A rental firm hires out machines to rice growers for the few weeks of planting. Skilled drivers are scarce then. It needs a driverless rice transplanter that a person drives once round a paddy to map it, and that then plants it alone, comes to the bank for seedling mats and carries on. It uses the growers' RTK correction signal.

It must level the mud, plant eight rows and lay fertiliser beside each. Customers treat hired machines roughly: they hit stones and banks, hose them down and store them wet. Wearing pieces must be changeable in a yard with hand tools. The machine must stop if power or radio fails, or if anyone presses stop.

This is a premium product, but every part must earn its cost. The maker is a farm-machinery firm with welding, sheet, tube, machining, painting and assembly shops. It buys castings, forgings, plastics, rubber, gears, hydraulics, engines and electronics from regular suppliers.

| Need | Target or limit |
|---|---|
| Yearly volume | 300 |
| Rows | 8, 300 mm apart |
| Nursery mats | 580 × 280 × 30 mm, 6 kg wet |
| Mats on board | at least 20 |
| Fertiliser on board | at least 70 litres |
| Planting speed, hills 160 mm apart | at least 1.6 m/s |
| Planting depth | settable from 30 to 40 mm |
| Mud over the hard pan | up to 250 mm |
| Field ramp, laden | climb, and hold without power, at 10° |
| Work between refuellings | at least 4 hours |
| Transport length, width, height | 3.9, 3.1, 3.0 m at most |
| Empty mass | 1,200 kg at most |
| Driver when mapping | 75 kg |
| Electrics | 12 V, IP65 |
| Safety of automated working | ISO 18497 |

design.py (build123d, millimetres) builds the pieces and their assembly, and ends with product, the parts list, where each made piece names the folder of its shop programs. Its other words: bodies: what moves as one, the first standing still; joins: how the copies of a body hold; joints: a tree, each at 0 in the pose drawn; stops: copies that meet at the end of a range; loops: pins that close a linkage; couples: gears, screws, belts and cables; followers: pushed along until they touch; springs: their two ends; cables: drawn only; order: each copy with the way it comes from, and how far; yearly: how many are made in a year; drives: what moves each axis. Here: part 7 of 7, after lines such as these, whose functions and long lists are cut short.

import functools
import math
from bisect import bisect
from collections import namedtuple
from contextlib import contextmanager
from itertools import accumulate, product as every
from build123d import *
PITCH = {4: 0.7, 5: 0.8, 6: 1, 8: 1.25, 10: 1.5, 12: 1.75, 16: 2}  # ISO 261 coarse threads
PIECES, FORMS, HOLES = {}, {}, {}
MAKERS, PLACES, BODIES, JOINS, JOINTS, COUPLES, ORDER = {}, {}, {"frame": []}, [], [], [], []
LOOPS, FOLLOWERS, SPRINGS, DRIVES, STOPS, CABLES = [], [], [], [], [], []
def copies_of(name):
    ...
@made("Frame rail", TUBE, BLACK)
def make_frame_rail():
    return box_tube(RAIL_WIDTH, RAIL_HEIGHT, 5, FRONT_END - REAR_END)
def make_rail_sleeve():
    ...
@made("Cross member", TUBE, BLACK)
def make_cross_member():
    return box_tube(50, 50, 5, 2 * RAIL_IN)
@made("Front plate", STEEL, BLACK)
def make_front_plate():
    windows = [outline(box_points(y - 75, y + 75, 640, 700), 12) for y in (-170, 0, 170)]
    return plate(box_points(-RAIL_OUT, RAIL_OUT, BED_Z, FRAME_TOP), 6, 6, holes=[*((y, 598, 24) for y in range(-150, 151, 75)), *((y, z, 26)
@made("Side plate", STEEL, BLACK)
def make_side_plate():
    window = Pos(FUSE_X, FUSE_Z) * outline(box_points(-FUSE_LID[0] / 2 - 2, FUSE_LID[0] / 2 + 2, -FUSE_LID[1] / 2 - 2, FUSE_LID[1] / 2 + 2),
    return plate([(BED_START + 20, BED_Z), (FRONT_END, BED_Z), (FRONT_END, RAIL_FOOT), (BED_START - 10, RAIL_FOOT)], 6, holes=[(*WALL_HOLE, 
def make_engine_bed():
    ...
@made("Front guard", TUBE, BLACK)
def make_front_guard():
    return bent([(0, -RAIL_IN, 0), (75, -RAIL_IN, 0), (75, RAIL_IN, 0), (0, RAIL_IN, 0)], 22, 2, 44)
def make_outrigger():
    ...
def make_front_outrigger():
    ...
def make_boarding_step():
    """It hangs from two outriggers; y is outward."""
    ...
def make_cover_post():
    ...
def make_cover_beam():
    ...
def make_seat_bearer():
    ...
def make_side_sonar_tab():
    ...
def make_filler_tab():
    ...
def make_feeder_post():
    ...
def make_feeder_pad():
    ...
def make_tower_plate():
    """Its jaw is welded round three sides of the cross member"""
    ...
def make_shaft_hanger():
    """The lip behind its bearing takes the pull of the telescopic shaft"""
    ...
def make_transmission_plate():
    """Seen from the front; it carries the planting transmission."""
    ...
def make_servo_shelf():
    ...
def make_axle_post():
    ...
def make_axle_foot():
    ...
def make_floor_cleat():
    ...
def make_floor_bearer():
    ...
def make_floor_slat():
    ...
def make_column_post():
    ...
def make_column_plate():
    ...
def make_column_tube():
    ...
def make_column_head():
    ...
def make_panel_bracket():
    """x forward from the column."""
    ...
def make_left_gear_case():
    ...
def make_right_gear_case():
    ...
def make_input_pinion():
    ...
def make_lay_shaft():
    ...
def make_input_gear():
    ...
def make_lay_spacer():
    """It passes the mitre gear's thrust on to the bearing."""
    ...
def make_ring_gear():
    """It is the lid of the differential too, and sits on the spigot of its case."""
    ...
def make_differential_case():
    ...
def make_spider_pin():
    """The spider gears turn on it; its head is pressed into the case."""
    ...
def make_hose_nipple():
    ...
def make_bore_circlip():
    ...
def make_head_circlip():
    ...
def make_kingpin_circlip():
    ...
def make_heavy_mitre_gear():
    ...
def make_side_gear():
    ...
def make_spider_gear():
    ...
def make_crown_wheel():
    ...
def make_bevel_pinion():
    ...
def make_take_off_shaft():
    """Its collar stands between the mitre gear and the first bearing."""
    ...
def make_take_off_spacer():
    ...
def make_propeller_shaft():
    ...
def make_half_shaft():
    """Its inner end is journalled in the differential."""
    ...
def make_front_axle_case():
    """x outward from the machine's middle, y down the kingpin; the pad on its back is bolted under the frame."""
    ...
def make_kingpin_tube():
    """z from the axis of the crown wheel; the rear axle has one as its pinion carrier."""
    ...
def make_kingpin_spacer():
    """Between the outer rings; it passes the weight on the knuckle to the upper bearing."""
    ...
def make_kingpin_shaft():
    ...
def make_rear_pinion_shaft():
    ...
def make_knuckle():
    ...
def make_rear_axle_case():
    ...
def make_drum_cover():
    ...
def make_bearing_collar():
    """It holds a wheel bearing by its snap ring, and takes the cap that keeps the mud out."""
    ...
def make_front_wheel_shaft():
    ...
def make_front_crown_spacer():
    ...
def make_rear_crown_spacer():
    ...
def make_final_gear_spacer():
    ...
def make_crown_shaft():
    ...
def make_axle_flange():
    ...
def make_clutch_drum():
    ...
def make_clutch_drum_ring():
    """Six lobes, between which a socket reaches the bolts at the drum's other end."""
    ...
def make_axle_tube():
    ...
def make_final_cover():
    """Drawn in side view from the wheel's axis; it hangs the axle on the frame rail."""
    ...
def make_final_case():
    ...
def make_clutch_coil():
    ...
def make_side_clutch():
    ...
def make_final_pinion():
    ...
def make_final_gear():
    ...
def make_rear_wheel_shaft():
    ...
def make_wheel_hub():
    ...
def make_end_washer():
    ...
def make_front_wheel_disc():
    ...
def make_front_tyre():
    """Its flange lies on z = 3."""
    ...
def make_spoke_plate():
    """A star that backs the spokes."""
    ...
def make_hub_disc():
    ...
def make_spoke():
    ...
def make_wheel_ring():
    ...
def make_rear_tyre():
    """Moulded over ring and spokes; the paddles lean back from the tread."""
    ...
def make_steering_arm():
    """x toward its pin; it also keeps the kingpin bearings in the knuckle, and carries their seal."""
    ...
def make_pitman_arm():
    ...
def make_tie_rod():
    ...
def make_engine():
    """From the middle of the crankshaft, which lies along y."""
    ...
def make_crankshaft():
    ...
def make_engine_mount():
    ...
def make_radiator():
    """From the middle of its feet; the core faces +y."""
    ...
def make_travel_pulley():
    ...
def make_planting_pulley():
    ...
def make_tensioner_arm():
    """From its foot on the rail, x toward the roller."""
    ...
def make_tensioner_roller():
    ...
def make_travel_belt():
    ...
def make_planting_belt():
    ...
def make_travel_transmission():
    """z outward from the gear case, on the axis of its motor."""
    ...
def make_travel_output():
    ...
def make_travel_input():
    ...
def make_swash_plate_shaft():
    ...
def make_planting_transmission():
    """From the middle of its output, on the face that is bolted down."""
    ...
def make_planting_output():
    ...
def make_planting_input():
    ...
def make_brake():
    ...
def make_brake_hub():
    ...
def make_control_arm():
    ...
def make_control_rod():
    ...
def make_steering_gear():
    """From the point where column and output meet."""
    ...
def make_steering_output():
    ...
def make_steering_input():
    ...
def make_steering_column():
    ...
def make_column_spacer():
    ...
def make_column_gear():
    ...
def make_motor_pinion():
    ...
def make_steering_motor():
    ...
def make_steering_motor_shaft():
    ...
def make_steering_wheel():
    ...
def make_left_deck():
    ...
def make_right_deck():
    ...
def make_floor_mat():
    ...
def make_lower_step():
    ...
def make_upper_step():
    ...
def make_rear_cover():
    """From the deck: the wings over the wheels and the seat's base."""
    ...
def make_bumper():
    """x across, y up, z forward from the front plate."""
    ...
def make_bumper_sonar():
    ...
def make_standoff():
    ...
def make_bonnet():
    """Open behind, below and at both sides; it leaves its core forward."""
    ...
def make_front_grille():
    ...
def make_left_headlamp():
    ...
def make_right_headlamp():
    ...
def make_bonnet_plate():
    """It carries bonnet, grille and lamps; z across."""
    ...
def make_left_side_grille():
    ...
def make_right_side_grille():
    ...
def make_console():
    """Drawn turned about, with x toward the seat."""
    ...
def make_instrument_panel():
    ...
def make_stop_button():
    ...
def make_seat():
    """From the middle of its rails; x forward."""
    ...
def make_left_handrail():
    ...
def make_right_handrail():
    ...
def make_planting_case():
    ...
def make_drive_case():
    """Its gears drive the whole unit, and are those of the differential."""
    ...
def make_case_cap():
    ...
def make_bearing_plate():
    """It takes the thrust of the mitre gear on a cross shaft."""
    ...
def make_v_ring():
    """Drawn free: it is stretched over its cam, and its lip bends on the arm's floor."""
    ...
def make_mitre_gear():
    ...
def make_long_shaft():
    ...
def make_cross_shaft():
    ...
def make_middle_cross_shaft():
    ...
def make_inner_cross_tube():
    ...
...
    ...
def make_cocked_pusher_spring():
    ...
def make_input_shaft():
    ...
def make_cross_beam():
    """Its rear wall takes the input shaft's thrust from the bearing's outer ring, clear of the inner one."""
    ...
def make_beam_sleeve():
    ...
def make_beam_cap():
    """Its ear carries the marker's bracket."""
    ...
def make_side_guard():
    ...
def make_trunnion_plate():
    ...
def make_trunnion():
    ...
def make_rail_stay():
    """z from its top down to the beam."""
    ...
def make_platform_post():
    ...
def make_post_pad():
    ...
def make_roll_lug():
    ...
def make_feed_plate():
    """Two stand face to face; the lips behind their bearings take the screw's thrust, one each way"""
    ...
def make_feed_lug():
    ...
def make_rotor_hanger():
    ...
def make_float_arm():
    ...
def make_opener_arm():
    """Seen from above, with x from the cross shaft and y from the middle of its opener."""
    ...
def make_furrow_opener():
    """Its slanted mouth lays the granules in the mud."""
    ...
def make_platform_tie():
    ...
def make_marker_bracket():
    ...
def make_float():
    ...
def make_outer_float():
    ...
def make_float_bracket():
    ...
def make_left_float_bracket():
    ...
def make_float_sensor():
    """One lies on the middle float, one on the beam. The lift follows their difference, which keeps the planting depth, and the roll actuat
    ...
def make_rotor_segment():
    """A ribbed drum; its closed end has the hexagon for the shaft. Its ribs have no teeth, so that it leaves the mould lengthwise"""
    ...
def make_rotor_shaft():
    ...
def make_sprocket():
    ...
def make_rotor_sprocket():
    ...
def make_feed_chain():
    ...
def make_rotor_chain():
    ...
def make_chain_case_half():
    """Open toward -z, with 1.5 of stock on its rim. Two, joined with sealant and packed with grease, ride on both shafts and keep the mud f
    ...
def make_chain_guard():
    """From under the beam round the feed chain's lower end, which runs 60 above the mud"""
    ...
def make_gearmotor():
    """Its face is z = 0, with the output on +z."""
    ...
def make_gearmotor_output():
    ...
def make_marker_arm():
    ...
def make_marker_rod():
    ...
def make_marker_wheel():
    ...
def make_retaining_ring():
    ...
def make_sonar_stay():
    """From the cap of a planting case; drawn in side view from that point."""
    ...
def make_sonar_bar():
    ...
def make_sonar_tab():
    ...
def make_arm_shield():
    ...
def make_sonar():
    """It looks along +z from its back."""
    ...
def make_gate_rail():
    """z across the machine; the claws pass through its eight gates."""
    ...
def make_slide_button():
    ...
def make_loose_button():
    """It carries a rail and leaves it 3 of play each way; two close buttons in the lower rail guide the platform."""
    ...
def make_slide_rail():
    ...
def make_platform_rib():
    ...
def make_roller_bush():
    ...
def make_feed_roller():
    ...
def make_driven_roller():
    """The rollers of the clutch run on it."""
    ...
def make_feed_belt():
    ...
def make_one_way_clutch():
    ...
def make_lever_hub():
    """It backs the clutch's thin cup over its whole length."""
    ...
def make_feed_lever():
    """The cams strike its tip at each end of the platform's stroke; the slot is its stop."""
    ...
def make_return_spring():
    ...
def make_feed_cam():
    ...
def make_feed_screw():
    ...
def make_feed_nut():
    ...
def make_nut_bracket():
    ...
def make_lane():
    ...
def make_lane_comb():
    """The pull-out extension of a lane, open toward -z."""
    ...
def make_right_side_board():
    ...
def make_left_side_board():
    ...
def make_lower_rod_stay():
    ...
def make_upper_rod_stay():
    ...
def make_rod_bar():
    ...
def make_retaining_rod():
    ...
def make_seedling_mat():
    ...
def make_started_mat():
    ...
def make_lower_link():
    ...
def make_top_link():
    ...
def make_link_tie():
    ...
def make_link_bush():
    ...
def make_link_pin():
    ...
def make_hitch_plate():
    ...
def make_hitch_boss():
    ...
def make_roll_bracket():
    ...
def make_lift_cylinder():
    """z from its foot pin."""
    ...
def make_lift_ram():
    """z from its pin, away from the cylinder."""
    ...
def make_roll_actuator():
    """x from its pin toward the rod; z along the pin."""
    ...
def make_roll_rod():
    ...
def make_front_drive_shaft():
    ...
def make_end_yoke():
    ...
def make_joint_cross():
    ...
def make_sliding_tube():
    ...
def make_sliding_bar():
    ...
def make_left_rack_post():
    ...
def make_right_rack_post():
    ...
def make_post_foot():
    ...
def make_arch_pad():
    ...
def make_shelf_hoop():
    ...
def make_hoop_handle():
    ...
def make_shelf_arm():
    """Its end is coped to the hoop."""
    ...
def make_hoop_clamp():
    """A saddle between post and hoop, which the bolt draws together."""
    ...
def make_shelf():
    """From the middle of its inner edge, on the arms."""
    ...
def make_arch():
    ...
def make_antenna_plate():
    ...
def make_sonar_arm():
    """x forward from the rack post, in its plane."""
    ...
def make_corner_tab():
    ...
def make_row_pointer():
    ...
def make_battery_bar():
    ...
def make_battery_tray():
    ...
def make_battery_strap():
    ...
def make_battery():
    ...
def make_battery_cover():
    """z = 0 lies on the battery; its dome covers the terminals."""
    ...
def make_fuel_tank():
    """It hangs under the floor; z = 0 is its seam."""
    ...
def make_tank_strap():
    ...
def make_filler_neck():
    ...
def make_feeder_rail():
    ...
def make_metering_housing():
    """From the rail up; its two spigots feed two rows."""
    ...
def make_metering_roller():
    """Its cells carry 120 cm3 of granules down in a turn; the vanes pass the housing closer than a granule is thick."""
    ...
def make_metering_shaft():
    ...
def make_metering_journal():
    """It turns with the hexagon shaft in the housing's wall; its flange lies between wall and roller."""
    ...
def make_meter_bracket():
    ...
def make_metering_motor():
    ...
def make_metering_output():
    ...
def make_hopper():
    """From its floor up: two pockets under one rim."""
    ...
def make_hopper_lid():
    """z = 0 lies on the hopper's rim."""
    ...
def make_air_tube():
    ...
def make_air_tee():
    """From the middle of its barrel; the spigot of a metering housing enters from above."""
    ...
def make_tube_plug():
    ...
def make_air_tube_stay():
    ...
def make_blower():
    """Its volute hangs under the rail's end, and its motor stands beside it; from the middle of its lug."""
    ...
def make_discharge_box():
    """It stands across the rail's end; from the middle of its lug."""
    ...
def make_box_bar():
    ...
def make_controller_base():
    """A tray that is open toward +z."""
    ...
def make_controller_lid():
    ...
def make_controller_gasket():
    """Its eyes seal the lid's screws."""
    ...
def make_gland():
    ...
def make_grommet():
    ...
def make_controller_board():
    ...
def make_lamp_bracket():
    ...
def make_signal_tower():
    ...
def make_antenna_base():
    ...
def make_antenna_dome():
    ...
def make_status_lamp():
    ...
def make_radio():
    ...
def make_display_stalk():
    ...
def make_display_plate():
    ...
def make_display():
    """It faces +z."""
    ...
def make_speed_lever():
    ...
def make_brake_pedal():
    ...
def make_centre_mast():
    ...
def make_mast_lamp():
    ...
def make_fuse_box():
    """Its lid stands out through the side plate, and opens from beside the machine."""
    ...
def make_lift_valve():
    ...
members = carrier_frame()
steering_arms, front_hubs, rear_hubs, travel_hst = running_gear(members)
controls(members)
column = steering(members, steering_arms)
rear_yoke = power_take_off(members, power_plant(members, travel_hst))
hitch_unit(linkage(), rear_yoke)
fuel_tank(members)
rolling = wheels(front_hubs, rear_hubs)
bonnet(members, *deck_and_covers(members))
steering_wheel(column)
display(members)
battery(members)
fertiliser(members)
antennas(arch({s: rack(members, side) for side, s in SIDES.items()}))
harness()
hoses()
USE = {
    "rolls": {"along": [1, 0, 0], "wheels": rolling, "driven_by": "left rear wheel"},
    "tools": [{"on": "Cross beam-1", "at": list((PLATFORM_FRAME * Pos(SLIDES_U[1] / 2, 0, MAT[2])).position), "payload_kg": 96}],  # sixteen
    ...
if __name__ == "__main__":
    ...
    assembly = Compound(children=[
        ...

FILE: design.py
        *[place * make_engine_bed() for place in PLACES["Engine bed"]],  # Engine bed
        *[place * make_tower_plate() for place in PLACES["Tower plate"]],  # Tower plate
        *[place * make_shaft_hanger() for place in PLACES["Shaft hanger"]],  # Shaft hanger
        *[place * make_transmission_plate() for place in PLACES["Transmission plate"]],  # Transmission plate
        *[place * make_servo_shelf() for place in PLACES["Servo shelf"]],  # Servo shelf
        *[place * make_battery_bar() for place in PLACES["Battery bar"]],  # Battery bar
        *[place * make_outrigger() for place in PLACES["Outrigger"]],  # Outrigger
        *[place * make_front_outrigger() for place in PLACES["Front outrigger"]],  # Front outrigger
        *[place * make_boarding_step() for place in PLACES["Boarding step"]],  # Boarding step
        *[place * make_rail_sleeve() for place in PLACES["Rail sleeve"]],  # Rail sleeve
        *[place * make_axle_post() for place in PLACES["Axle post"]],  # Axle post
        *[place * make_axle_foot() for place in PLACES["Axle foot"]],  # Axle foot
        *[place * make_floor_cleat() for place in PLACES["Floor cleat"]],  # Floor cleat
        *[place * make_feeder_post() for place in PLACES["Feeder post"]],  # Feeder post
        *[place * make_feeder_pad() for place in PLACES["Feeder pad"]],  # Feeder pad
        *[place * make_cover_post() for place in PLACES["Cover post"]],  # Cover post
        *[place * make_cover_beam() for place in PLACES["Cover beam"]],  # Cover beam
        *[place * make_seat_bearer() for place in PLACES["Seat bearer"]],  # Seat bearer
        *[place * make_left_handrail() for place in PLACES["Left handrail"]],  # Left handrail
        *[place * make_right_handrail() for place in PLACES["Right handrail"]],  # Right handrail
        *[place * make_side_sonar_tab() for place in PLACES["Side sonar tab"]],  # Side sonar tab
        *[place * make_filler_tab() for place in PLACES["Filler tab"]],  # Filler tab
        *[place * make_column_post() for place in PLACES["Column post"]],  # Column post
        *[place * make_column_plate() for place in PLACES["Column plate"]],  # Column plate
        *[place * make_column_tube() for place in PLACES["Column tube"]],  # Column tube
        *[place * make_panel_bracket() for place in PLACES["Panel bracket"]],  # Panel bracket
        *[place * make_column_head() for place in PLACES["Column head"]],  # Column head
        *[place * make_display_stalk() for place in PLACES["Display stalk"]],  # Display stalk
        *[place * make_display_plate() for place in PLACES["Display plate"]],  # Display plate
        *[place * make_left_gear_case() for place in PLACES["Left gear case"]],  # Left gear case
        *[place * make_lay_shaft() for place in PLACES["Lay shaft"]],  # Lay shaft
        *[place * make_heavy_mitre_gear() for place in PLACES["Heavy mitre gear"]],  # Heavy mitre gear
        *[place * make_input_gear() for place in PLACES["Input gear"]],  # Input gear
        *[place * make_lay_spacer() for place in PLACES["Lay spacer"]],  # Lay spacer
        *[place * make_input_pinion() for place in PLACES["Input pinion"]],  # Input pinion
        *[place * make_differential_case() for place in PLACES["Differential case"]],  # Differential case
        *[place * make_side_gear() for place in PLACES["Side gear"]],  # Side gear
        *[place * make_spider_gear() for place in PLACES["Spider gear"]],  # Spider gear
        *[place * make_spider_pin() for place in PLACES["Spider pin"]],  # Spider pin
        *[place * make_ring_gear() for place in PLACES["Ring gear"]],  # Ring gear
        *copies_of("Flange bolt M8x20"),  # Flange bolt M8x20
        *copies_of("Dowel pin 8x20"),  # Dowel pin 8x20
        *[place * make_right_gear_case() for place in PLACES["Right gear case"]],  # Right gear case
        *copies_of("Flange bolt M8x25"),  # Flange bolt M8x25
        *copies_of("Bearing 6207 outer ring"),  # Bearing 6207 outer ring
        *copies_of("Bearing 6207 inner ring"),  # Bearing 6207 inner ring
        *copies_of("Bearing 6204 outer ring"),  # Bearing 6204 outer ring
        *copies_of("Bearing 6204 inner ring"),  # Bearing 6204 inner ring
        *copies_of("End cap 47"),  # End cap 47
        *copies_of("Shaft seal 20x47"),  # Shaft seal 20x47
        *[place * make_hose_nipple() for place in PLACES["Hose nipple"]],  # Hose nipple
        *[place * make_take_off_shaft() for place in PLACES["Take-off shaft"]],  # Take-off shaft
        *copies_of("Bearing 6305 outer ring"),  # Bearing 6305 outer ring
        *copies_of("Bearing 6305 inner ring"),  # Bearing 6305 inner ring
        *[place * make_take_off_spacer() for place in PLACES["Take-off spacer"]],  # Take-off spacer
        *[place * make_bore_circlip() for place in PLACES["Bore circlip"]],  # Bore circlip
        *copies_of("Shaft seal 25x62"),  # Shaft seal 25x62
        *[place * make_front_axle_case() for place in PLACES["Front axle case"]],  # Front axle case
        *copies_of("Shaft seal 25x52"),  # Shaft seal 25x52
        *copies_of("Flange bolt M10x25"),  # Flange bolt M10x25
        *[place * make_half_shaft() for place in PLACES["Half shaft"]],  # Half shaft
        *copies_of("Bearing 6405 outer ring"),  # Bearing 6405 outer ring
        *copies_of("Bearing 6405 inner ring"),  # Bearing 6405 inner ring
        *[place * make_head_circlip() for place in PLACES["Head circlip"]],  # Head circlip
        *copies_of("End cap 80"),  # End cap 80
        *[place * make_kingpin_tube() for place in PLACES["Kingpin tube"]],  # Kingpin tube
        *copies_of("Bearing 6205 outer ring"),  # Bearing 6205 outer ring
        *copies_of("Bearing 6205 inner ring"),  # Bearing 6205 inner ring
        *[place * make_kingpin_shaft() for place in PLACES["Kingpin shaft"]],  # Kingpin shaft
        *[place * make_bevel_pinion() for place in PLACES["Bevel pinion"]],  # Bevel pinion
        *copies_of("Large washer M10"),  # Large washer M10
        *copies_of("Flange bolt M10x20"),  # Flange bolt M10x20
        *copies_of("Cap screw M8x25"),  # Cap screw M8x25
        *[place * make_steering_arm() for place in PLACES["Steering arm"]],  # Steering arm
        *copies_of("Shaft seal 72x90"),  # Shaft seal 72x90
        *copies_of("Bearing 32013 outer ring"),  # Bearing 32013 outer ring
        *copies_of("Bearing 32013 inner ring"),  # Bearing 32013 inner ring
        *[place * make_kingpin_spacer() for place in PLACES["Kingpin spacer"]],  # Kingpin spacer
        *[place * make_kingpin_circlip() for place in PLACES["Kingpin circlip"]],  # Kingpin circlip
        *[place * make_knuckle() for place in PLACES["Knuckle"]],  # Knuckle
        *copies_of("Shaft seal 42x72"),  # Shaft seal 42x72
        *[place * make_front_wheel_shaft() for place in PLACES["Front wheel shaft"]],  # Front wheel shaft
        *[place * make_crown_wheel() for place in PLACES["Crown wheel"]],  # Crown wheel
        *[place * make_front_crown_spacer() for place in PLACES["Front crown spacer"]],  # Front crown spacer
        *[place * make_drum_cover() for place in PLACES["Drum cover"]],  # Drum cover
        *copies_of("Bearing 6205 NR outer ring"),  # Bearing 6205 NR outer ring
        *copies_of("Bearing 6205 NR inner ring"),  # Bearing 6205 NR inner ring
        *[place * make_bearing_collar() for place in PLACES["Bearing collar"]],  # Bearing collar
        *copies_of("Cap screw M6x16"),  # Cap screw M6x16
        *copies_of("End cap 52"),  # End cap 52
        *[place * make_wheel_hub() for place in PLACES["Wheel hub"]],  # Wheel hub
        *[place * make_end_washer() for place in PLACES["End washer"]],  # End washer
        *copies_of("Flange bolt M12x35"),  # Flange bolt M12x35
        *[place * make_brake() for place in PLACES["Brake"]],  # Brake
        *[place * make_brake_hub() for place in PLACES["Brake hub"]],  # Brake hub
        *copies_of("Flange bolt M8x60"),  # Flange bolt M8x60
        *[place * make_travel_transmission() for place in PLACES["Travel transmission"]],  # Travel transmission
        *[place * make_travel_output() for place in PLACES["Travel output"]],  # Travel output
        *[place * make_travel_input() for place in PLACES["Travel input"]],  # Travel input
        *[place * make_swash_plate_shaft() for place in PLACES["Swash-plate shaft"]],  # Swash-plate shaft
        *copies_of("Flange bolt M8x130"),  # Flange bolt M8x130
        *[place * make_travel_pulley() for place in PLACES["Travel pulley"]],  # Travel pulley
        *[place * make_planting_pulley() for place in PLACES["Planting pulley"]],  # Planting pulley
        *[place * make_propeller_shaft() for place in PLACES["Propeller shaft"]],  # Propeller shaft
        *[place * make_rear_axle_case() for place in PLACES["Rear axle case"]],  # Rear axle case

        *[place * make_crown_shaft() for place in PLACES["Crown shaft"]],  # Crown shaft
        *[place * make_rear_crown_spacer() for place in PLACES["Rear crown spacer"]],  # Rear crown spacer
        *[place * make_rear_pinion_shaft() for place in PLACES["Rear pinion shaft"]],  # Rear pinion shaft
        *[place * make_axle_flange() for place in PLACES["Axle flange"]],  # Axle flange
        *[place * make_clutch_drum() for place in PLACES["Clutch drum"]],  # Clutch drum
        *[place * make_clutch_drum_ring() for place in PLACES["Clutch drum ring"]],  # Clutch drum ring
        *[place * make_side_clutch() for place in PLACES["Side clutch"]],  # Side clutch
        *[place * make_clutch_coil() for place in PLACES["Clutch coil"]],  # Clutch coil
        *[place * make_axle_tube() for place in PLACES["Axle tube"]],  # Axle tube
        *[place * make_final_cover() for place in PLACES["Final cover"]],  # Final cover
        *[place * make_final_pinion() for place in PLACES["Final pinion"]],  # Final pinion
        *[place * make_final_case() for place in PLACES["Final case"]],  # Final case
        *[place * make_rear_wheel_shaft() for place in PLACES["Rear wheel shaft"]],  # Rear wheel shaft
        *[place * make_final_gear() for place in PLACES["Final gear"]],  # Final gear
        *[place * make_final_gear_spacer() for place in PLACES["Final gear spacer"]],  # Final gear spacer
        *copies_of("Flange bolt M12x70"),  # Flange bolt M12x70
        *copies_of("Flange nut M12"),  # Flange nut M12
        *[place * make_fuse_box() for place in PLACES["Fuse box"]],  # Fuse box
        *copies_of("Flange bolt M6x16"),  # Flange bolt M6x16
        *[place * make_grommet() for place in PLACES["Grommet"]],  # Grommet
        *[place * make_gland() for place in PLACES["Gland"]],  # Gland
        *copies_of("Rivet nut M6"),  # Rivet nut M6
        *[place * make_lift_valve() for place in PLACES["Lift valve"]],  # Lift valve
        *copies_of("Flange bolt M6x20"),  # Flange bolt M6x20
        *[place * make_instrument_panel() for place in PLACES["Instrument panel"]],  # Instrument panel
        *copies_of("Flange bolt M5x16"),  # Flange bolt M5x16
        *[place * make_speed_lever() for place in PLACES["Speed lever"]],  # Speed lever
        *[place * make_steering_gear() for place in PLACES["Steering gear"]],  # Steering gear
        *[place * make_steering_output() for place in PLACES["Steering output"]],  # Steering output
        *[place * make_steering_input() for place in PLACES["Steering input"]],  # Steering input
        *[place * make_pitman_arm() for place in PLACES["Pitman arm"]],  # Pitman arm
        *[place * make_tie_rod() for place in PLACES["Tie rod"]],  # Tie rod
        *copies_of("Shoulder screw 12x16.1"),  # Shoulder screw 12x16.1
        *copies_of("Bearing 204 hex outer ring"),  # Bearing 204 hex outer ring
        *copies_of("Bearing 204 hex inner ring"),  # Bearing 204 hex inner ring
        *[place * make_column_gear() for place in PLACES["Column gear"]],  # Column gear
        *[place * make_steering_column() for place in PLACES["Steering column"]],  # Steering column
        *[place * make_steering_motor() for place in PLACES["Steering motor"]],  # Steering motor
        *[place * make_steering_motor_shaft() for place in PLACES["Steering motor shaft"]],  # Steering motor shaft
        *[place * make_motor_pinion() for place in PLACES["Motor pinion"]],  # Motor pinion
        *[place * make_gearmotor() for place in PLACES["Gearmotor"]],  # Gearmotor
        *[place * make_gearmotor_output() for place in PLACES["Gearmotor output"]],  # Gearmotor output
        *[place * make_control_arm() for place in PLACES["Control arm"]],  # Control arm
        *[place * make_control_rod() for place in PLACES["Control rod"]],  # Control rod
        *copies_of("Shoulder screw 10x5.1"),  # Shoulder screw 10x5.1
        *[place * make_engine() for place in PLACES["Engine"]],  # Engine
        *[place * make_crankshaft() for place in PLACES["Crankshaft"]],  # Crankshaft
        *[place * make_engine_mount() for place in PLACES["Engine mount"]],  # Engine mount
        *copies_of("Flange bolt M8x16"),  # Flange bolt M8x16
        *[place * make_radiator() for place in PLACES["Radiator"]],  # Radiator
        *[place * make_planting_transmission() for place in PLACES["Planting transmission"]],  # Planting transmission
        *[place * make_planting_output() for place in PLACES["Planting output"]],  # Planting output
        *[place * make_planting_input() for place in PLACES["Planting input"]],  # Planting input
        *copies_of("Rivet nut M10"),  # Rivet nut M10
        *[place * make_tensioner_arm() for place in PLACES["Tensioner arm"]],  # Tensioner arm
        *[place * make_tensioner_roller() for place in PLACES["Tensioner roller"]],  # Tensioner roller
        *copies_of("Flange bolt M10x30"),  # Flange bolt M10x30
        *[place * make_travel_belt() for place in PLACES["Travel belt"]],  # Travel belt
        *[place * make_planting_belt() for place in PLACES["Planting belt"]],  # Planting belt
        *[place * make_front_drive_shaft() for place in PLACES["Front drive shaft"]],  # Front drive shaft
        *[place * make_end_yoke() for place in PLACES["End yoke"]],  # End yoke
        *[place * make_joint_cross() for place in PLACES["Joint cross"]],  # Joint cross
        *[place * make_sliding_tube() for place in PLACES["Sliding tube"]],  # Sliding tube
        *[place * make_sliding_bar() for place in PLACES["Sliding bar"]],  # Sliding bar
        *[place * make_lower_link() for place in PLACES["Lower link"]],  # Lower link
        *[place * make_link_tie() for place in PLACES["Link tie"]],  # Link tie
        *[place * make_link_bush() for place in PLACES["Link bush"]],  # Link bush
        *[place * make_lift_cylinder() for place in PLACES["Lift cylinder"]],  # Lift cylinder
        *[place * make_lift_ram() for place in PLACES["Lift ram"]],  # Lift ram
        *[place * make_top_link() for place in PLACES["Top link"]],  # Top link
        *[place * make_hitch_boss() for place in PLACES["Hitch boss"]],  # Hitch boss
        *[place * make_hitch_plate() for place in PLACES["Hitch plate"]],  # Hitch plate
        *[place * make_roll_bracket() for place in PLACES["Roll bracket"]],  # Roll bracket
        *[place * make_link_pin() for place in PLACES["Link pin"]],  # Link pin
        *[place * make_roll_actuator() for place in PLACES["Roll actuator"]],  # Roll actuator
        *[place * make_roll_rod() for place in PLACES["Roll rod"]],  # Roll rod
        *copies_of("Shoulder screw 12x20.2"),  # Shoulder screw 12x20.2
        *[place * make_cross_beam() for place in PLACES["Cross beam"]],  # Cross beam
        *[place * make_beam_sleeve() for place in PLACES["Beam sleeve"]],  # Beam sleeve
        *[place * make_trunnion_plate() for place in PLACES["Trunnion plate"]],  # Trunnion plate
        *[place * make_trunnion() for place in PLACES["Trunnion"]],  # Trunnion
        *[place * make_beam_cap() for place in PLACES["Beam cap"]],  # Beam cap
        *[place * make_side_guard() for place in PLACES["Side guard"]],  # Side guard
        *[place * make_platform_post() for place in PLACES["Platform post"]],  # Platform post
        *[place * make_marker_bracket() for place in PLACES["Marker bracket"]],  # Marker bracket
        *[place * make_roll_lug() for place in PLACES["Roll lug"]],  # Roll lug
        *[place * make_feed_lug() for place in PLACES["Feed lug"]],  # Feed lug
        *[place * make_rotor_hanger() for place in PLACES["Rotor hanger"]],  # Rotor hanger
        *[place * make_float_arm() for place in PLACES["Float arm"]],  # Float arm
        *[place * make_rail_stay() for place in PLACES["Rail stay"]],  # Rail stay
        *[place * make_platform_tie() for place in PLACES["Platform tie"]],  # Platform tie
        *[place * make_post_pad() for place in PLACES["Post pad"]],  # Post pad
        *[place * make_drive_case() for place in PLACES["Drive case"]],  # Drive case
        *[place * make_input_shaft() for place in PLACES["Input shaft"]],  # Input shaft
        *[place * make_middle_cross_shaft() for place in PLACES["Middle cross shaft"]],  # Middle cross shaft
        *copies_of("Key 6x6x14"),  # Key 6x6x14
        *[place * make_mitre_gear() for place in PLACES["Mitre gear"]],  # Mitre gear
        *copies_of("Bearing 6304 outer ring"),  # Bearing 6304 outer ring
        *copies_of("Bearing 6304 inner ring"),  # Bearing 6304 inner ring
        *[place * make_cross_shaft() for place in PLACES["Cross shaft"]],  # Cross shaft
        *[place * make_bearing_plate() for place in PLACES["Bearing plate"]],  # Bearing plate
        *[place * make_sprocket() for place in PLACES["Sprocket"]],  # Sprocket
        *copies_of("Flange bolt M8x70"),  # Flange bolt M8x70
        *[place * make_inner_cross_tube() for place in PLACES["Inner cross tube"]],  # Inner cross tube
        *[place * make_planting_case() for place in PLACES["Planting case"]],  # Planting case
        *[place * make_long_shaft() for place in PLACES["Long shaft"]],  # Long shaft
        *[place * make_rotary_shaft() for place in PLACES["Rotary shaft"]],  # Rotary shaft
        *[place * make_sun_carrier() for place in PLACES["Sun carrier"]],  # Sun carrier
        *[place * make_inner_rotary_half() for place in PLACES["Inner rotary half"]],  # Inner rotary half
        *copies_of("Shaft seal 32x42"),  # Shaft seal 32x42
        *[place * make_sun_gear() for place in PLACES["Sun gear"]],  # Sun gear
        *copies_of("Dowel pin 4x8"),  # Dowel pin 4x8
        *copies_of("Dowel pin 10x36"),  # Dowel pin 10x36
        *[place * make_idler_gear() for place in PLACES["Idler gear"]],  # Idler gear
        *copies_of("Bearing 6001 outer ring"),  # Bearing 6001 outer ring
        *copies_of("Bearing 6001 inner ring"),  # Bearing 6001 inner ring
        *[place * make_planet_gear() for place in PLACES["Planet gear"]],  # Planet gear
        *[place * make_outer_rotary_half() for place in PLACES["Outer rotary half"]],  # Outer rotary half
        *copies_of("Cap screw M4x20"),  # Cap screw M4x20
        *[place * make_left_cam() for place in PLACES["Left cam"]],  # Left cam
        *[place * make_v_ring() for place in PLACES["V-ring"]],  # V-ring
        *[place * make_left_arm_housing() for place in PLACES["Left arm housing"]],  # Left arm housing
        *[place * make_pusher_bush() for place in PLACES["Pusher bush"]],  # Pusher bush
        *[place * make_pusher_seal() for place in PLACES["Pusher seal"]],  # Pusher seal
        *[place * make_pusher_pad() for place in PLACES["Pusher pad"]],  # Pusher pad
        *[place * make_claw() for place in PLACES["Claw"]],  # Claw
        *copies_of("Cap screw M4x8"),  # Cap screw M4x8
        *[place * make_cocked_pusher_spring() for place in PLACES["Cocked pusher spring"]],  # Cocked pusher spring
        *[place * make_pusher() for place in PLACES["Pusher"]],  # Pusher
        *[place * make_pusher_lever() for place in PLACES["Pusher lever"]],  # Pusher lever
        *[place * make_lever_screw() for place in PLACES["Lever screw"]],  # Lever screw
        *[place * make_arm_flange() for place in PLACES["Arm flange"]],  # Arm flange
        *copies_of("Cap screw M4x12"),  # Cap screw M4x12
        *[place * make_arm_driver() for place in PLACES["Arm driver"]],  # Arm driver
        *copies_of("Dowel pin 4x24"),  # Dowel pin 4x24
        *[place * make_pusher_spring() for place in PLACES["Pusher spring"]],  # Pusher spring
        *[place * make_right_cam() for place in PLACES["Right cam"]],  # Right cam
        *[place * make_right_arm_housing() for place in PLACES["Right arm housing"]],  # Right arm housing
        *[place * make_outer_cross_tube() for place in PLACES["Outer cross tube"]],  # Outer cross tube
        *[place * make_opener_arm() for place in PLACES["Opener arm"]],  # Opener arm
        *[place * make_furrow_opener() for place in PLACES["Furrow opener"]],  # Furrow opener
        *copies_of("Rivet nut M5"),  # Rivet nut M5
        *[place * make_float_sensor() for place in PLACES["Float sensor"]],  # Float sensor
        *copies_of("Flange bolt M5x20"),  # Flange bolt M5x20
        *[place * make_feed_screw() for place in PLACES["Feed screw"]],  # Feed screw
        *[place * make_feed_nut() for place in PLACES["Feed nut"]],  # Feed nut
        *[place * make_feed_plate() for place in PLACES["Feed plate"]],  # Feed plate
        *[place * make_chain_case_half() for place in PLACES["Chain case half"]],  # Chain case half
        *[place * make_rotor_sprocket() for place in PLACES["Rotor sprocket"]],  # Rotor sprocket
        *[place * make_rotor_chain() for place in PLACES["Rotor chain"]],  # Rotor chain
        *copies_of("Flange bolt M6x25"),  # Flange bolt M6x25
        *[place * make_feed_cam() for place in PLACES["Feed cam"]],  # Feed cam
        *copies_of("Dowel pin 4x36"),  # Dowel pin 4x36
        *[place * make_feed_chain() for place in PLACES["Feed chain"]],  # Feed chain
        *[place * make_chain_guard() for place in PLACES["Chain guard"]],  # Chain guard
        *[place * make_float() for place in PLACES["Float"]],  # Float
        *[place * make_float_bracket() for place in PLACES["Float bracket"]],  # Float bracket
        *copies_of("Shoulder screw 8x3"),  # Shoulder screw 8x3
        *[place * make_outer_float() for place in PLACES["Outer float"]],  # Outer float
        *[place * make_left_float_bracket() for place in PLACES["Left float bracket"]],  # Left float bracket
        *[place * make_rotor_segment() for place in PLACES["Rotor segment"]],  # Rotor segment
        *[place * make_rotor_shaft() for place in PLACES["Rotor shaft"]],  # Rotor shaft
        *[place * make_gate_rail() for place in PLACES["Gate rail"]],  # Gate rail
        *copies_of("Flange bolt M6x12"),  # Flange bolt M6x12
        *[place * make_loose_button() for place in PLACES["Loose button"]],  # Loose button
        *[place * make_slide_button() for place in PLACES["Slide button"]],  # Slide button
        *[place * make_slide_rail() for place in PLACES["Slide rail"]],  # Slide rail
        *[place * make_platform_rib() for place in PLACES["Platform rib"]],  # Platform rib
        *[place * make_roller_bush() for place in PLACES["Roller bush"]],  # Roller bush
        *[place * make_nut_bracket() for place in PLACES["Nut bracket"]],  # Nut bracket
        *[place * make_feed_lever() for place in PLACES["Feed lever"]],  # Feed lever
        *[place * make_lever_hub() for place in PLACES["Lever hub"]],  # Lever hub
        *[place * make_one_way_clutch() for place in PLACES["One-way clutch"]],  # One-way clutch
        *[place * make_driven_roller() for place in PLACES["Driven roller"]],  # Driven roller
        *[place * make_feed_roller() for place in PLACES["Feed roller"]],  # Feed roller
        *copies_of("Shoulder screw 8x20"),  # Shoulder screw 8x20
        *copies_of("Shoulder screw 8x40"),  # Shoulder screw 8x40
        *[place * make_return_spring() for place in PLACES["Return spring"]],  # Return spring
        *[place * make_feed_belt() for place in PLACES["Feed belt"]],  # Feed belt
        *[place * make_lane() for place in PLACES["Lane"]],  # Lane
        *copies_of("Flange bolt M5x10"),  # Flange bolt M5x10
        *[place * make_lane_comb() for place in PLACES["Lane comb"]],  # Lane comb
        *copies_of("Tapping screw 4.8x13"),  # Tapping screw 4.8x13
        *[place * make_rod_bar() for place in PLACES["Rod bar"]],  # Rod bar
        *[place * make_retaining_rod() for place in PLACES["Retaining rod"]],  # Retaining rod
        *[place * make_lower_rod_stay() for place in PLACES["Lower rod stay"]],  # Lower rod stay
        *[place * make_upper_rod_stay() for place in PLACES["Upper rod stay"]],  # Upper rod stay
        *[place * make_started_mat() for place in PLACES["Started mat"]],  # Started mat
        *[place * make_seedling_mat() for place in PLACES["Seedling mat"]],  # Seedling mat
        *[place * make_left_side_board() for place in PLACES["Left side board"]],  # Left side board
        *[place * make_right_side_board() for place in PLACES["Right side board"]],  # Right side board
        *[place * make_case_cap() for place in PLACES["Case cap"]],  # Case cap
        *[place * make_sonar_bar() for place in PLACES["Sonar bar"]],  # Sonar bar
        *[place * make_sonar_stay() for place in PLACES["Sonar stay"]],  # Sonar stay
        *[place * make_arm_shield() for place in PLACES["Arm shield"]],  # Arm shield
        *[place * make_sonar_tab() for place in PLACES["Sonar tab"]],  # Sonar tab
        *[place * make_sonar() for place in PLACES["Sonar"]],  # Sonar
        *[place * make_marker_arm() for place in PLACES["Marker arm"]],  # Marker arm
        *[place * make_marker_rod() for place in PLACES["Marker rod"]],  # Marker rod
        *[place * make_retaining_ring() for place in PLACES["Retaining ring"]],  # Retaining ring
        *[place * make_marker_wheel() for place in PLACES["Marker wheel"]],  # Marker wheel
        *[place * make_filler_neck() for place in PLACES["Filler neck"]],  # Filler neck
        *[place * make_fuel_tank() for place in PLACES["Fuel tank"]],  # Fuel tank
        *[place * make_tank_strap() for place in PLACES["Tank strap"]],  # Tank strap
        *[place * make_front_wheel_disc() for place in PLACES["Front wheel disc"]],  # Front wheel disc
        *[place * make_front_tyre() for place in PLACES["Front tyre"]],  # Front tyre
        *copies_of("Flange nut M10"),  # Flange nut M10
        *copies_of("Flange bolt M12x20"),  # Flange bolt M12x20
        *[place * make_spoke_plate() for place in PLACES["Spoke plate"]],  # Spoke plate
        *[place * make_spoke() for place in PLACES["Spoke"]],  # Spoke
        *[place * make_wheel_ring() for place in PLACES["Wheel ring"]],  # Wheel ring
        *[place * make_hub_disc() for place in PLACES["Hub disc"]],  # Hub disc
        *[place * make_rear_tyre() for place in PLACES["Rear tyre"]],  # Rear tyre
        *[place * make_floor_bearer() for place in PLACES["Floor bearer"]],  # Floor bearer
        *[place * make_floor_slat() for place in PLACES["Floor slat"]],  # Floor slat
        *[place * make_left_deck() for place in PLACES["Left deck"]],  # Left deck
        *[place * make_right_deck() for place in PLACES["Right deck"]],  # Right deck
        *[place * make_floor_mat() for place in PLACES["Floor mat"]],  # Floor mat
        *[place * make_console() for place in PLACES["Console"]],  # Console
        *[place * make_brake_pedal() for place in PLACES["Brake pedal"]],  # Brake pedal
        *[place * make_rear_cover() for place in PLACES["Rear cover"]],  # Rear cover
        *[place * make_seat() for place in PLACES["Seat"]],  # Seat
        *[place * make_lower_step() for place in PLACES["Lower step"]],  # Lower step
        *[place * make_upper_step() for place in PLACES["Upper step"]],  # Upper step
        *[place * make_bumper() for place in PLACES["Bumper"]],  # Bumper
        *[place * make_bumper_sonar() for place in PLACES["Bumper sonar"]],  # Bumper sonar
        *[place * make_bonnet_plate() for place in PLACES["Bonnet plate"]],  # Bonnet plate
        *[place * make_left_headlamp() for place in PLACES["Left headlamp"]],  # Left headlamp
        *[place * make_right_headlamp() for place in PLACES["Right headlamp"]],  # Right headlamp
        *[place * make_bonnet() for place in PLACES["Bonnet"]],  # Bonnet
        *[place * make_standoff() for place in PLACES["Standoff"]],  # Standoff
        *[place * make_front_grille() for place in PLACES["Front grille"]],  # Front grille
        *[place * make_centre_mast() for place in PLACES["Centre mast"]],  # Centre mast
        *[place * make_mast_lamp() for place in PLACES["Mast lamp"]],  # Mast lamp
        *[place * make_left_side_grille() for place in PLACES["Left side grille"]],  # Left side grille
        *[place * make_right_side_grille() for place in PLACES["Right side grille"]],  # Right side grille
        *[place * make_column_spacer() for place in PLACES["Column spacer"]],  # Column spacer
        *[place * make_steering_wheel() for place in PLACES["Steering wheel"]],  # Steering wheel
        *[place * make_display() for place in PLACES["Display"]],  # Display
        *[place * make_stop_button() for place in PLACES["Stop button"]],  # Stop button

        *[place * make_battery_tray() for place in PLACES["Battery tray"]],  # Battery tray
        *[place * make_battery() for place in PLACES["Battery"]],  # Battery
        *[place * make_battery_cover() for place in PLACES["Battery cover"]],  # Battery cover
        *[place * make_battery_strap() for place in PLACES["Battery strap"]],  # Battery strap
        *[place * make_feeder_rail() for place in PLACES["Feeder rail"]],  # Feeder rail
        *[place * make_air_tube_stay() for place in PLACES["Air tube stay"]],  # Air tube stay
        *[place * make_air_tube() for place in PLACES["Air tube"]],  # Air tube
        *[place * make_tube_plug() for place in PLACES["Tube plug"]],  # Tube plug
        *[place * make_air_tee() for place in PLACES["Air tee"]],  # Air tee
        *[place * make_metering_housing() for place in PLACES["Metering housing"]],  # Metering housing
        *copies_of("Flange nut M5"),  # Flange nut M5
        *[place * make_metering_journal() for place in PLACES["Metering journal"]],  # Metering journal
        *[place * make_metering_roller() for place in PLACES["Metering roller"]],  # Metering roller
        *[place * make_metering_shaft() for place in PLACES["Metering shaft"]],  # Metering shaft
        *[place * make_meter_bracket() for place in PLACES["Meter bracket"]],  # Meter bracket
        *[place * make_metering_motor() for place in PLACES["Metering motor"]],  # Metering motor
        *[place * make_metering_output() for place in PLACES["Metering output"]],  # Metering output
        *[place * make_hopper() for place in PLACES["Hopper"]],  # Hopper
        *[place * make_hopper_lid() for place in PLACES["Hopper lid"]],  # Hopper lid
        *[place * make_blower() for place in PLACES["Blower"]],  # Blower
        *[place * make_discharge_box() for place in PLACES["Discharge box"]],  # Discharge box
        *[place * make_left_rack_post() for place in PLACES["Left rack post"]],  # Left rack post
        *[place * make_post_foot() for place in PLACES["Post foot"]],  # Post foot
        *[place * make_arch_pad() for place in PLACES["Arch pad"]],  # Arch pad
        *[place * make_sonar_arm() for place in PLACES["Sonar arm"]],  # Sonar arm
        *[place * make_corner_tab() for place in PLACES["Corner tab"]],  # Corner tab
        *[place * make_row_pointer() for place in PLACES["Row pointer"]],  # Row pointer
        *[place * make_shelf_hoop() for place in PLACES["Shelf hoop"]],  # Shelf hoop
        *[place * make_hoop_handle() for place in PLACES["Hoop handle"]],  # Hoop handle
        *[place * make_shelf_arm() for place in PLACES["Shelf arm"]],  # Shelf arm
        *[place * make_shelf() for place in PLACES["Shelf"]],  # Shelf
        *[place * make_hoop_clamp() for place in PLACES["Hoop clamp"]],  # Hoop clamp
        *copies_of("Flange bolt M8x80"),  # Flange bolt M8x80
        *copies_of("Flange nut M8"),  # Flange nut M8
        *[place * make_right_rack_post() for place in PLACES["Right rack post"]],  # Right rack post
        *[place * make_box_bar() for place in PLACES["Box bar"]],  # Box bar
        *[place * make_lamp_bracket() for place in PLACES["Lamp bracket"]],  # Lamp bracket
        *[place * make_controller_base() for place in PLACES["Controller base"]],  # Controller base
        *[place * make_controller_board() for place in PLACES["Controller board"]],  # Controller board
        *[place * make_controller_gasket() for place in PLACES["Controller gasket"]],  # Controller gasket
        *[place * make_controller_lid() for place in PLACES["Controller lid"]],  # Controller lid
        *copies_of("Tapping screw 4.8x50"),  # Tapping screw 4.8x50
        *copies_of("Tapping screw 4.8x16"),  # Tapping screw 4.8x16
        *[place * make_signal_tower() for place in PLACES["Signal tower"]],  # Signal tower
        *[place * make_arch() for place in PLACES["Arch"]],  # Arch
        *[place * make_antenna_plate() for place in PLACES["Antenna plate"]],  # Antenna plate
        *[place * make_status_lamp() for place in PLACES["Status lamp"]],  # Status lamp
        *[place * make_antenna_base() for place in PLACES["Antenna base"]],  # Antenna base
        *[place * make_antenna_dome() for place in PLACES["Antenna dome"]],  # Antenna dome
        *[place * make_radio() for place in PLACES["Radio"]],  # Radio
    ])

for name, holes in HOLES.items():
    if "bought" in PIECES[name] and any(h.tap for h in holes.values()):
        PIECES[name]["threads"] = PIECES[name].get("threads", []) + [{"male": False, "d": h.d, "pitch": PITCH[h.d], "from": list(h.at), "to": list(h.at + h.way * h.tap)} for h in holes.values() if h.tap]

product = {
    "name": "Driverless eight-row rice transplanter",
    "yearly": 300,
    "pieces": {name: PIECES[name] for name in PLACES},
    "bodies": BODIES, "joins": JOINS, "joints": JOINTS, "couples": COUPLES, "loops": LOOPS, "followers": FOLLOWERS,
    "springs": SPRINGS, "stops": STOPS, "drives": DRIVES, "cables": CABLES, "order": ORDER,
    **USE,
}
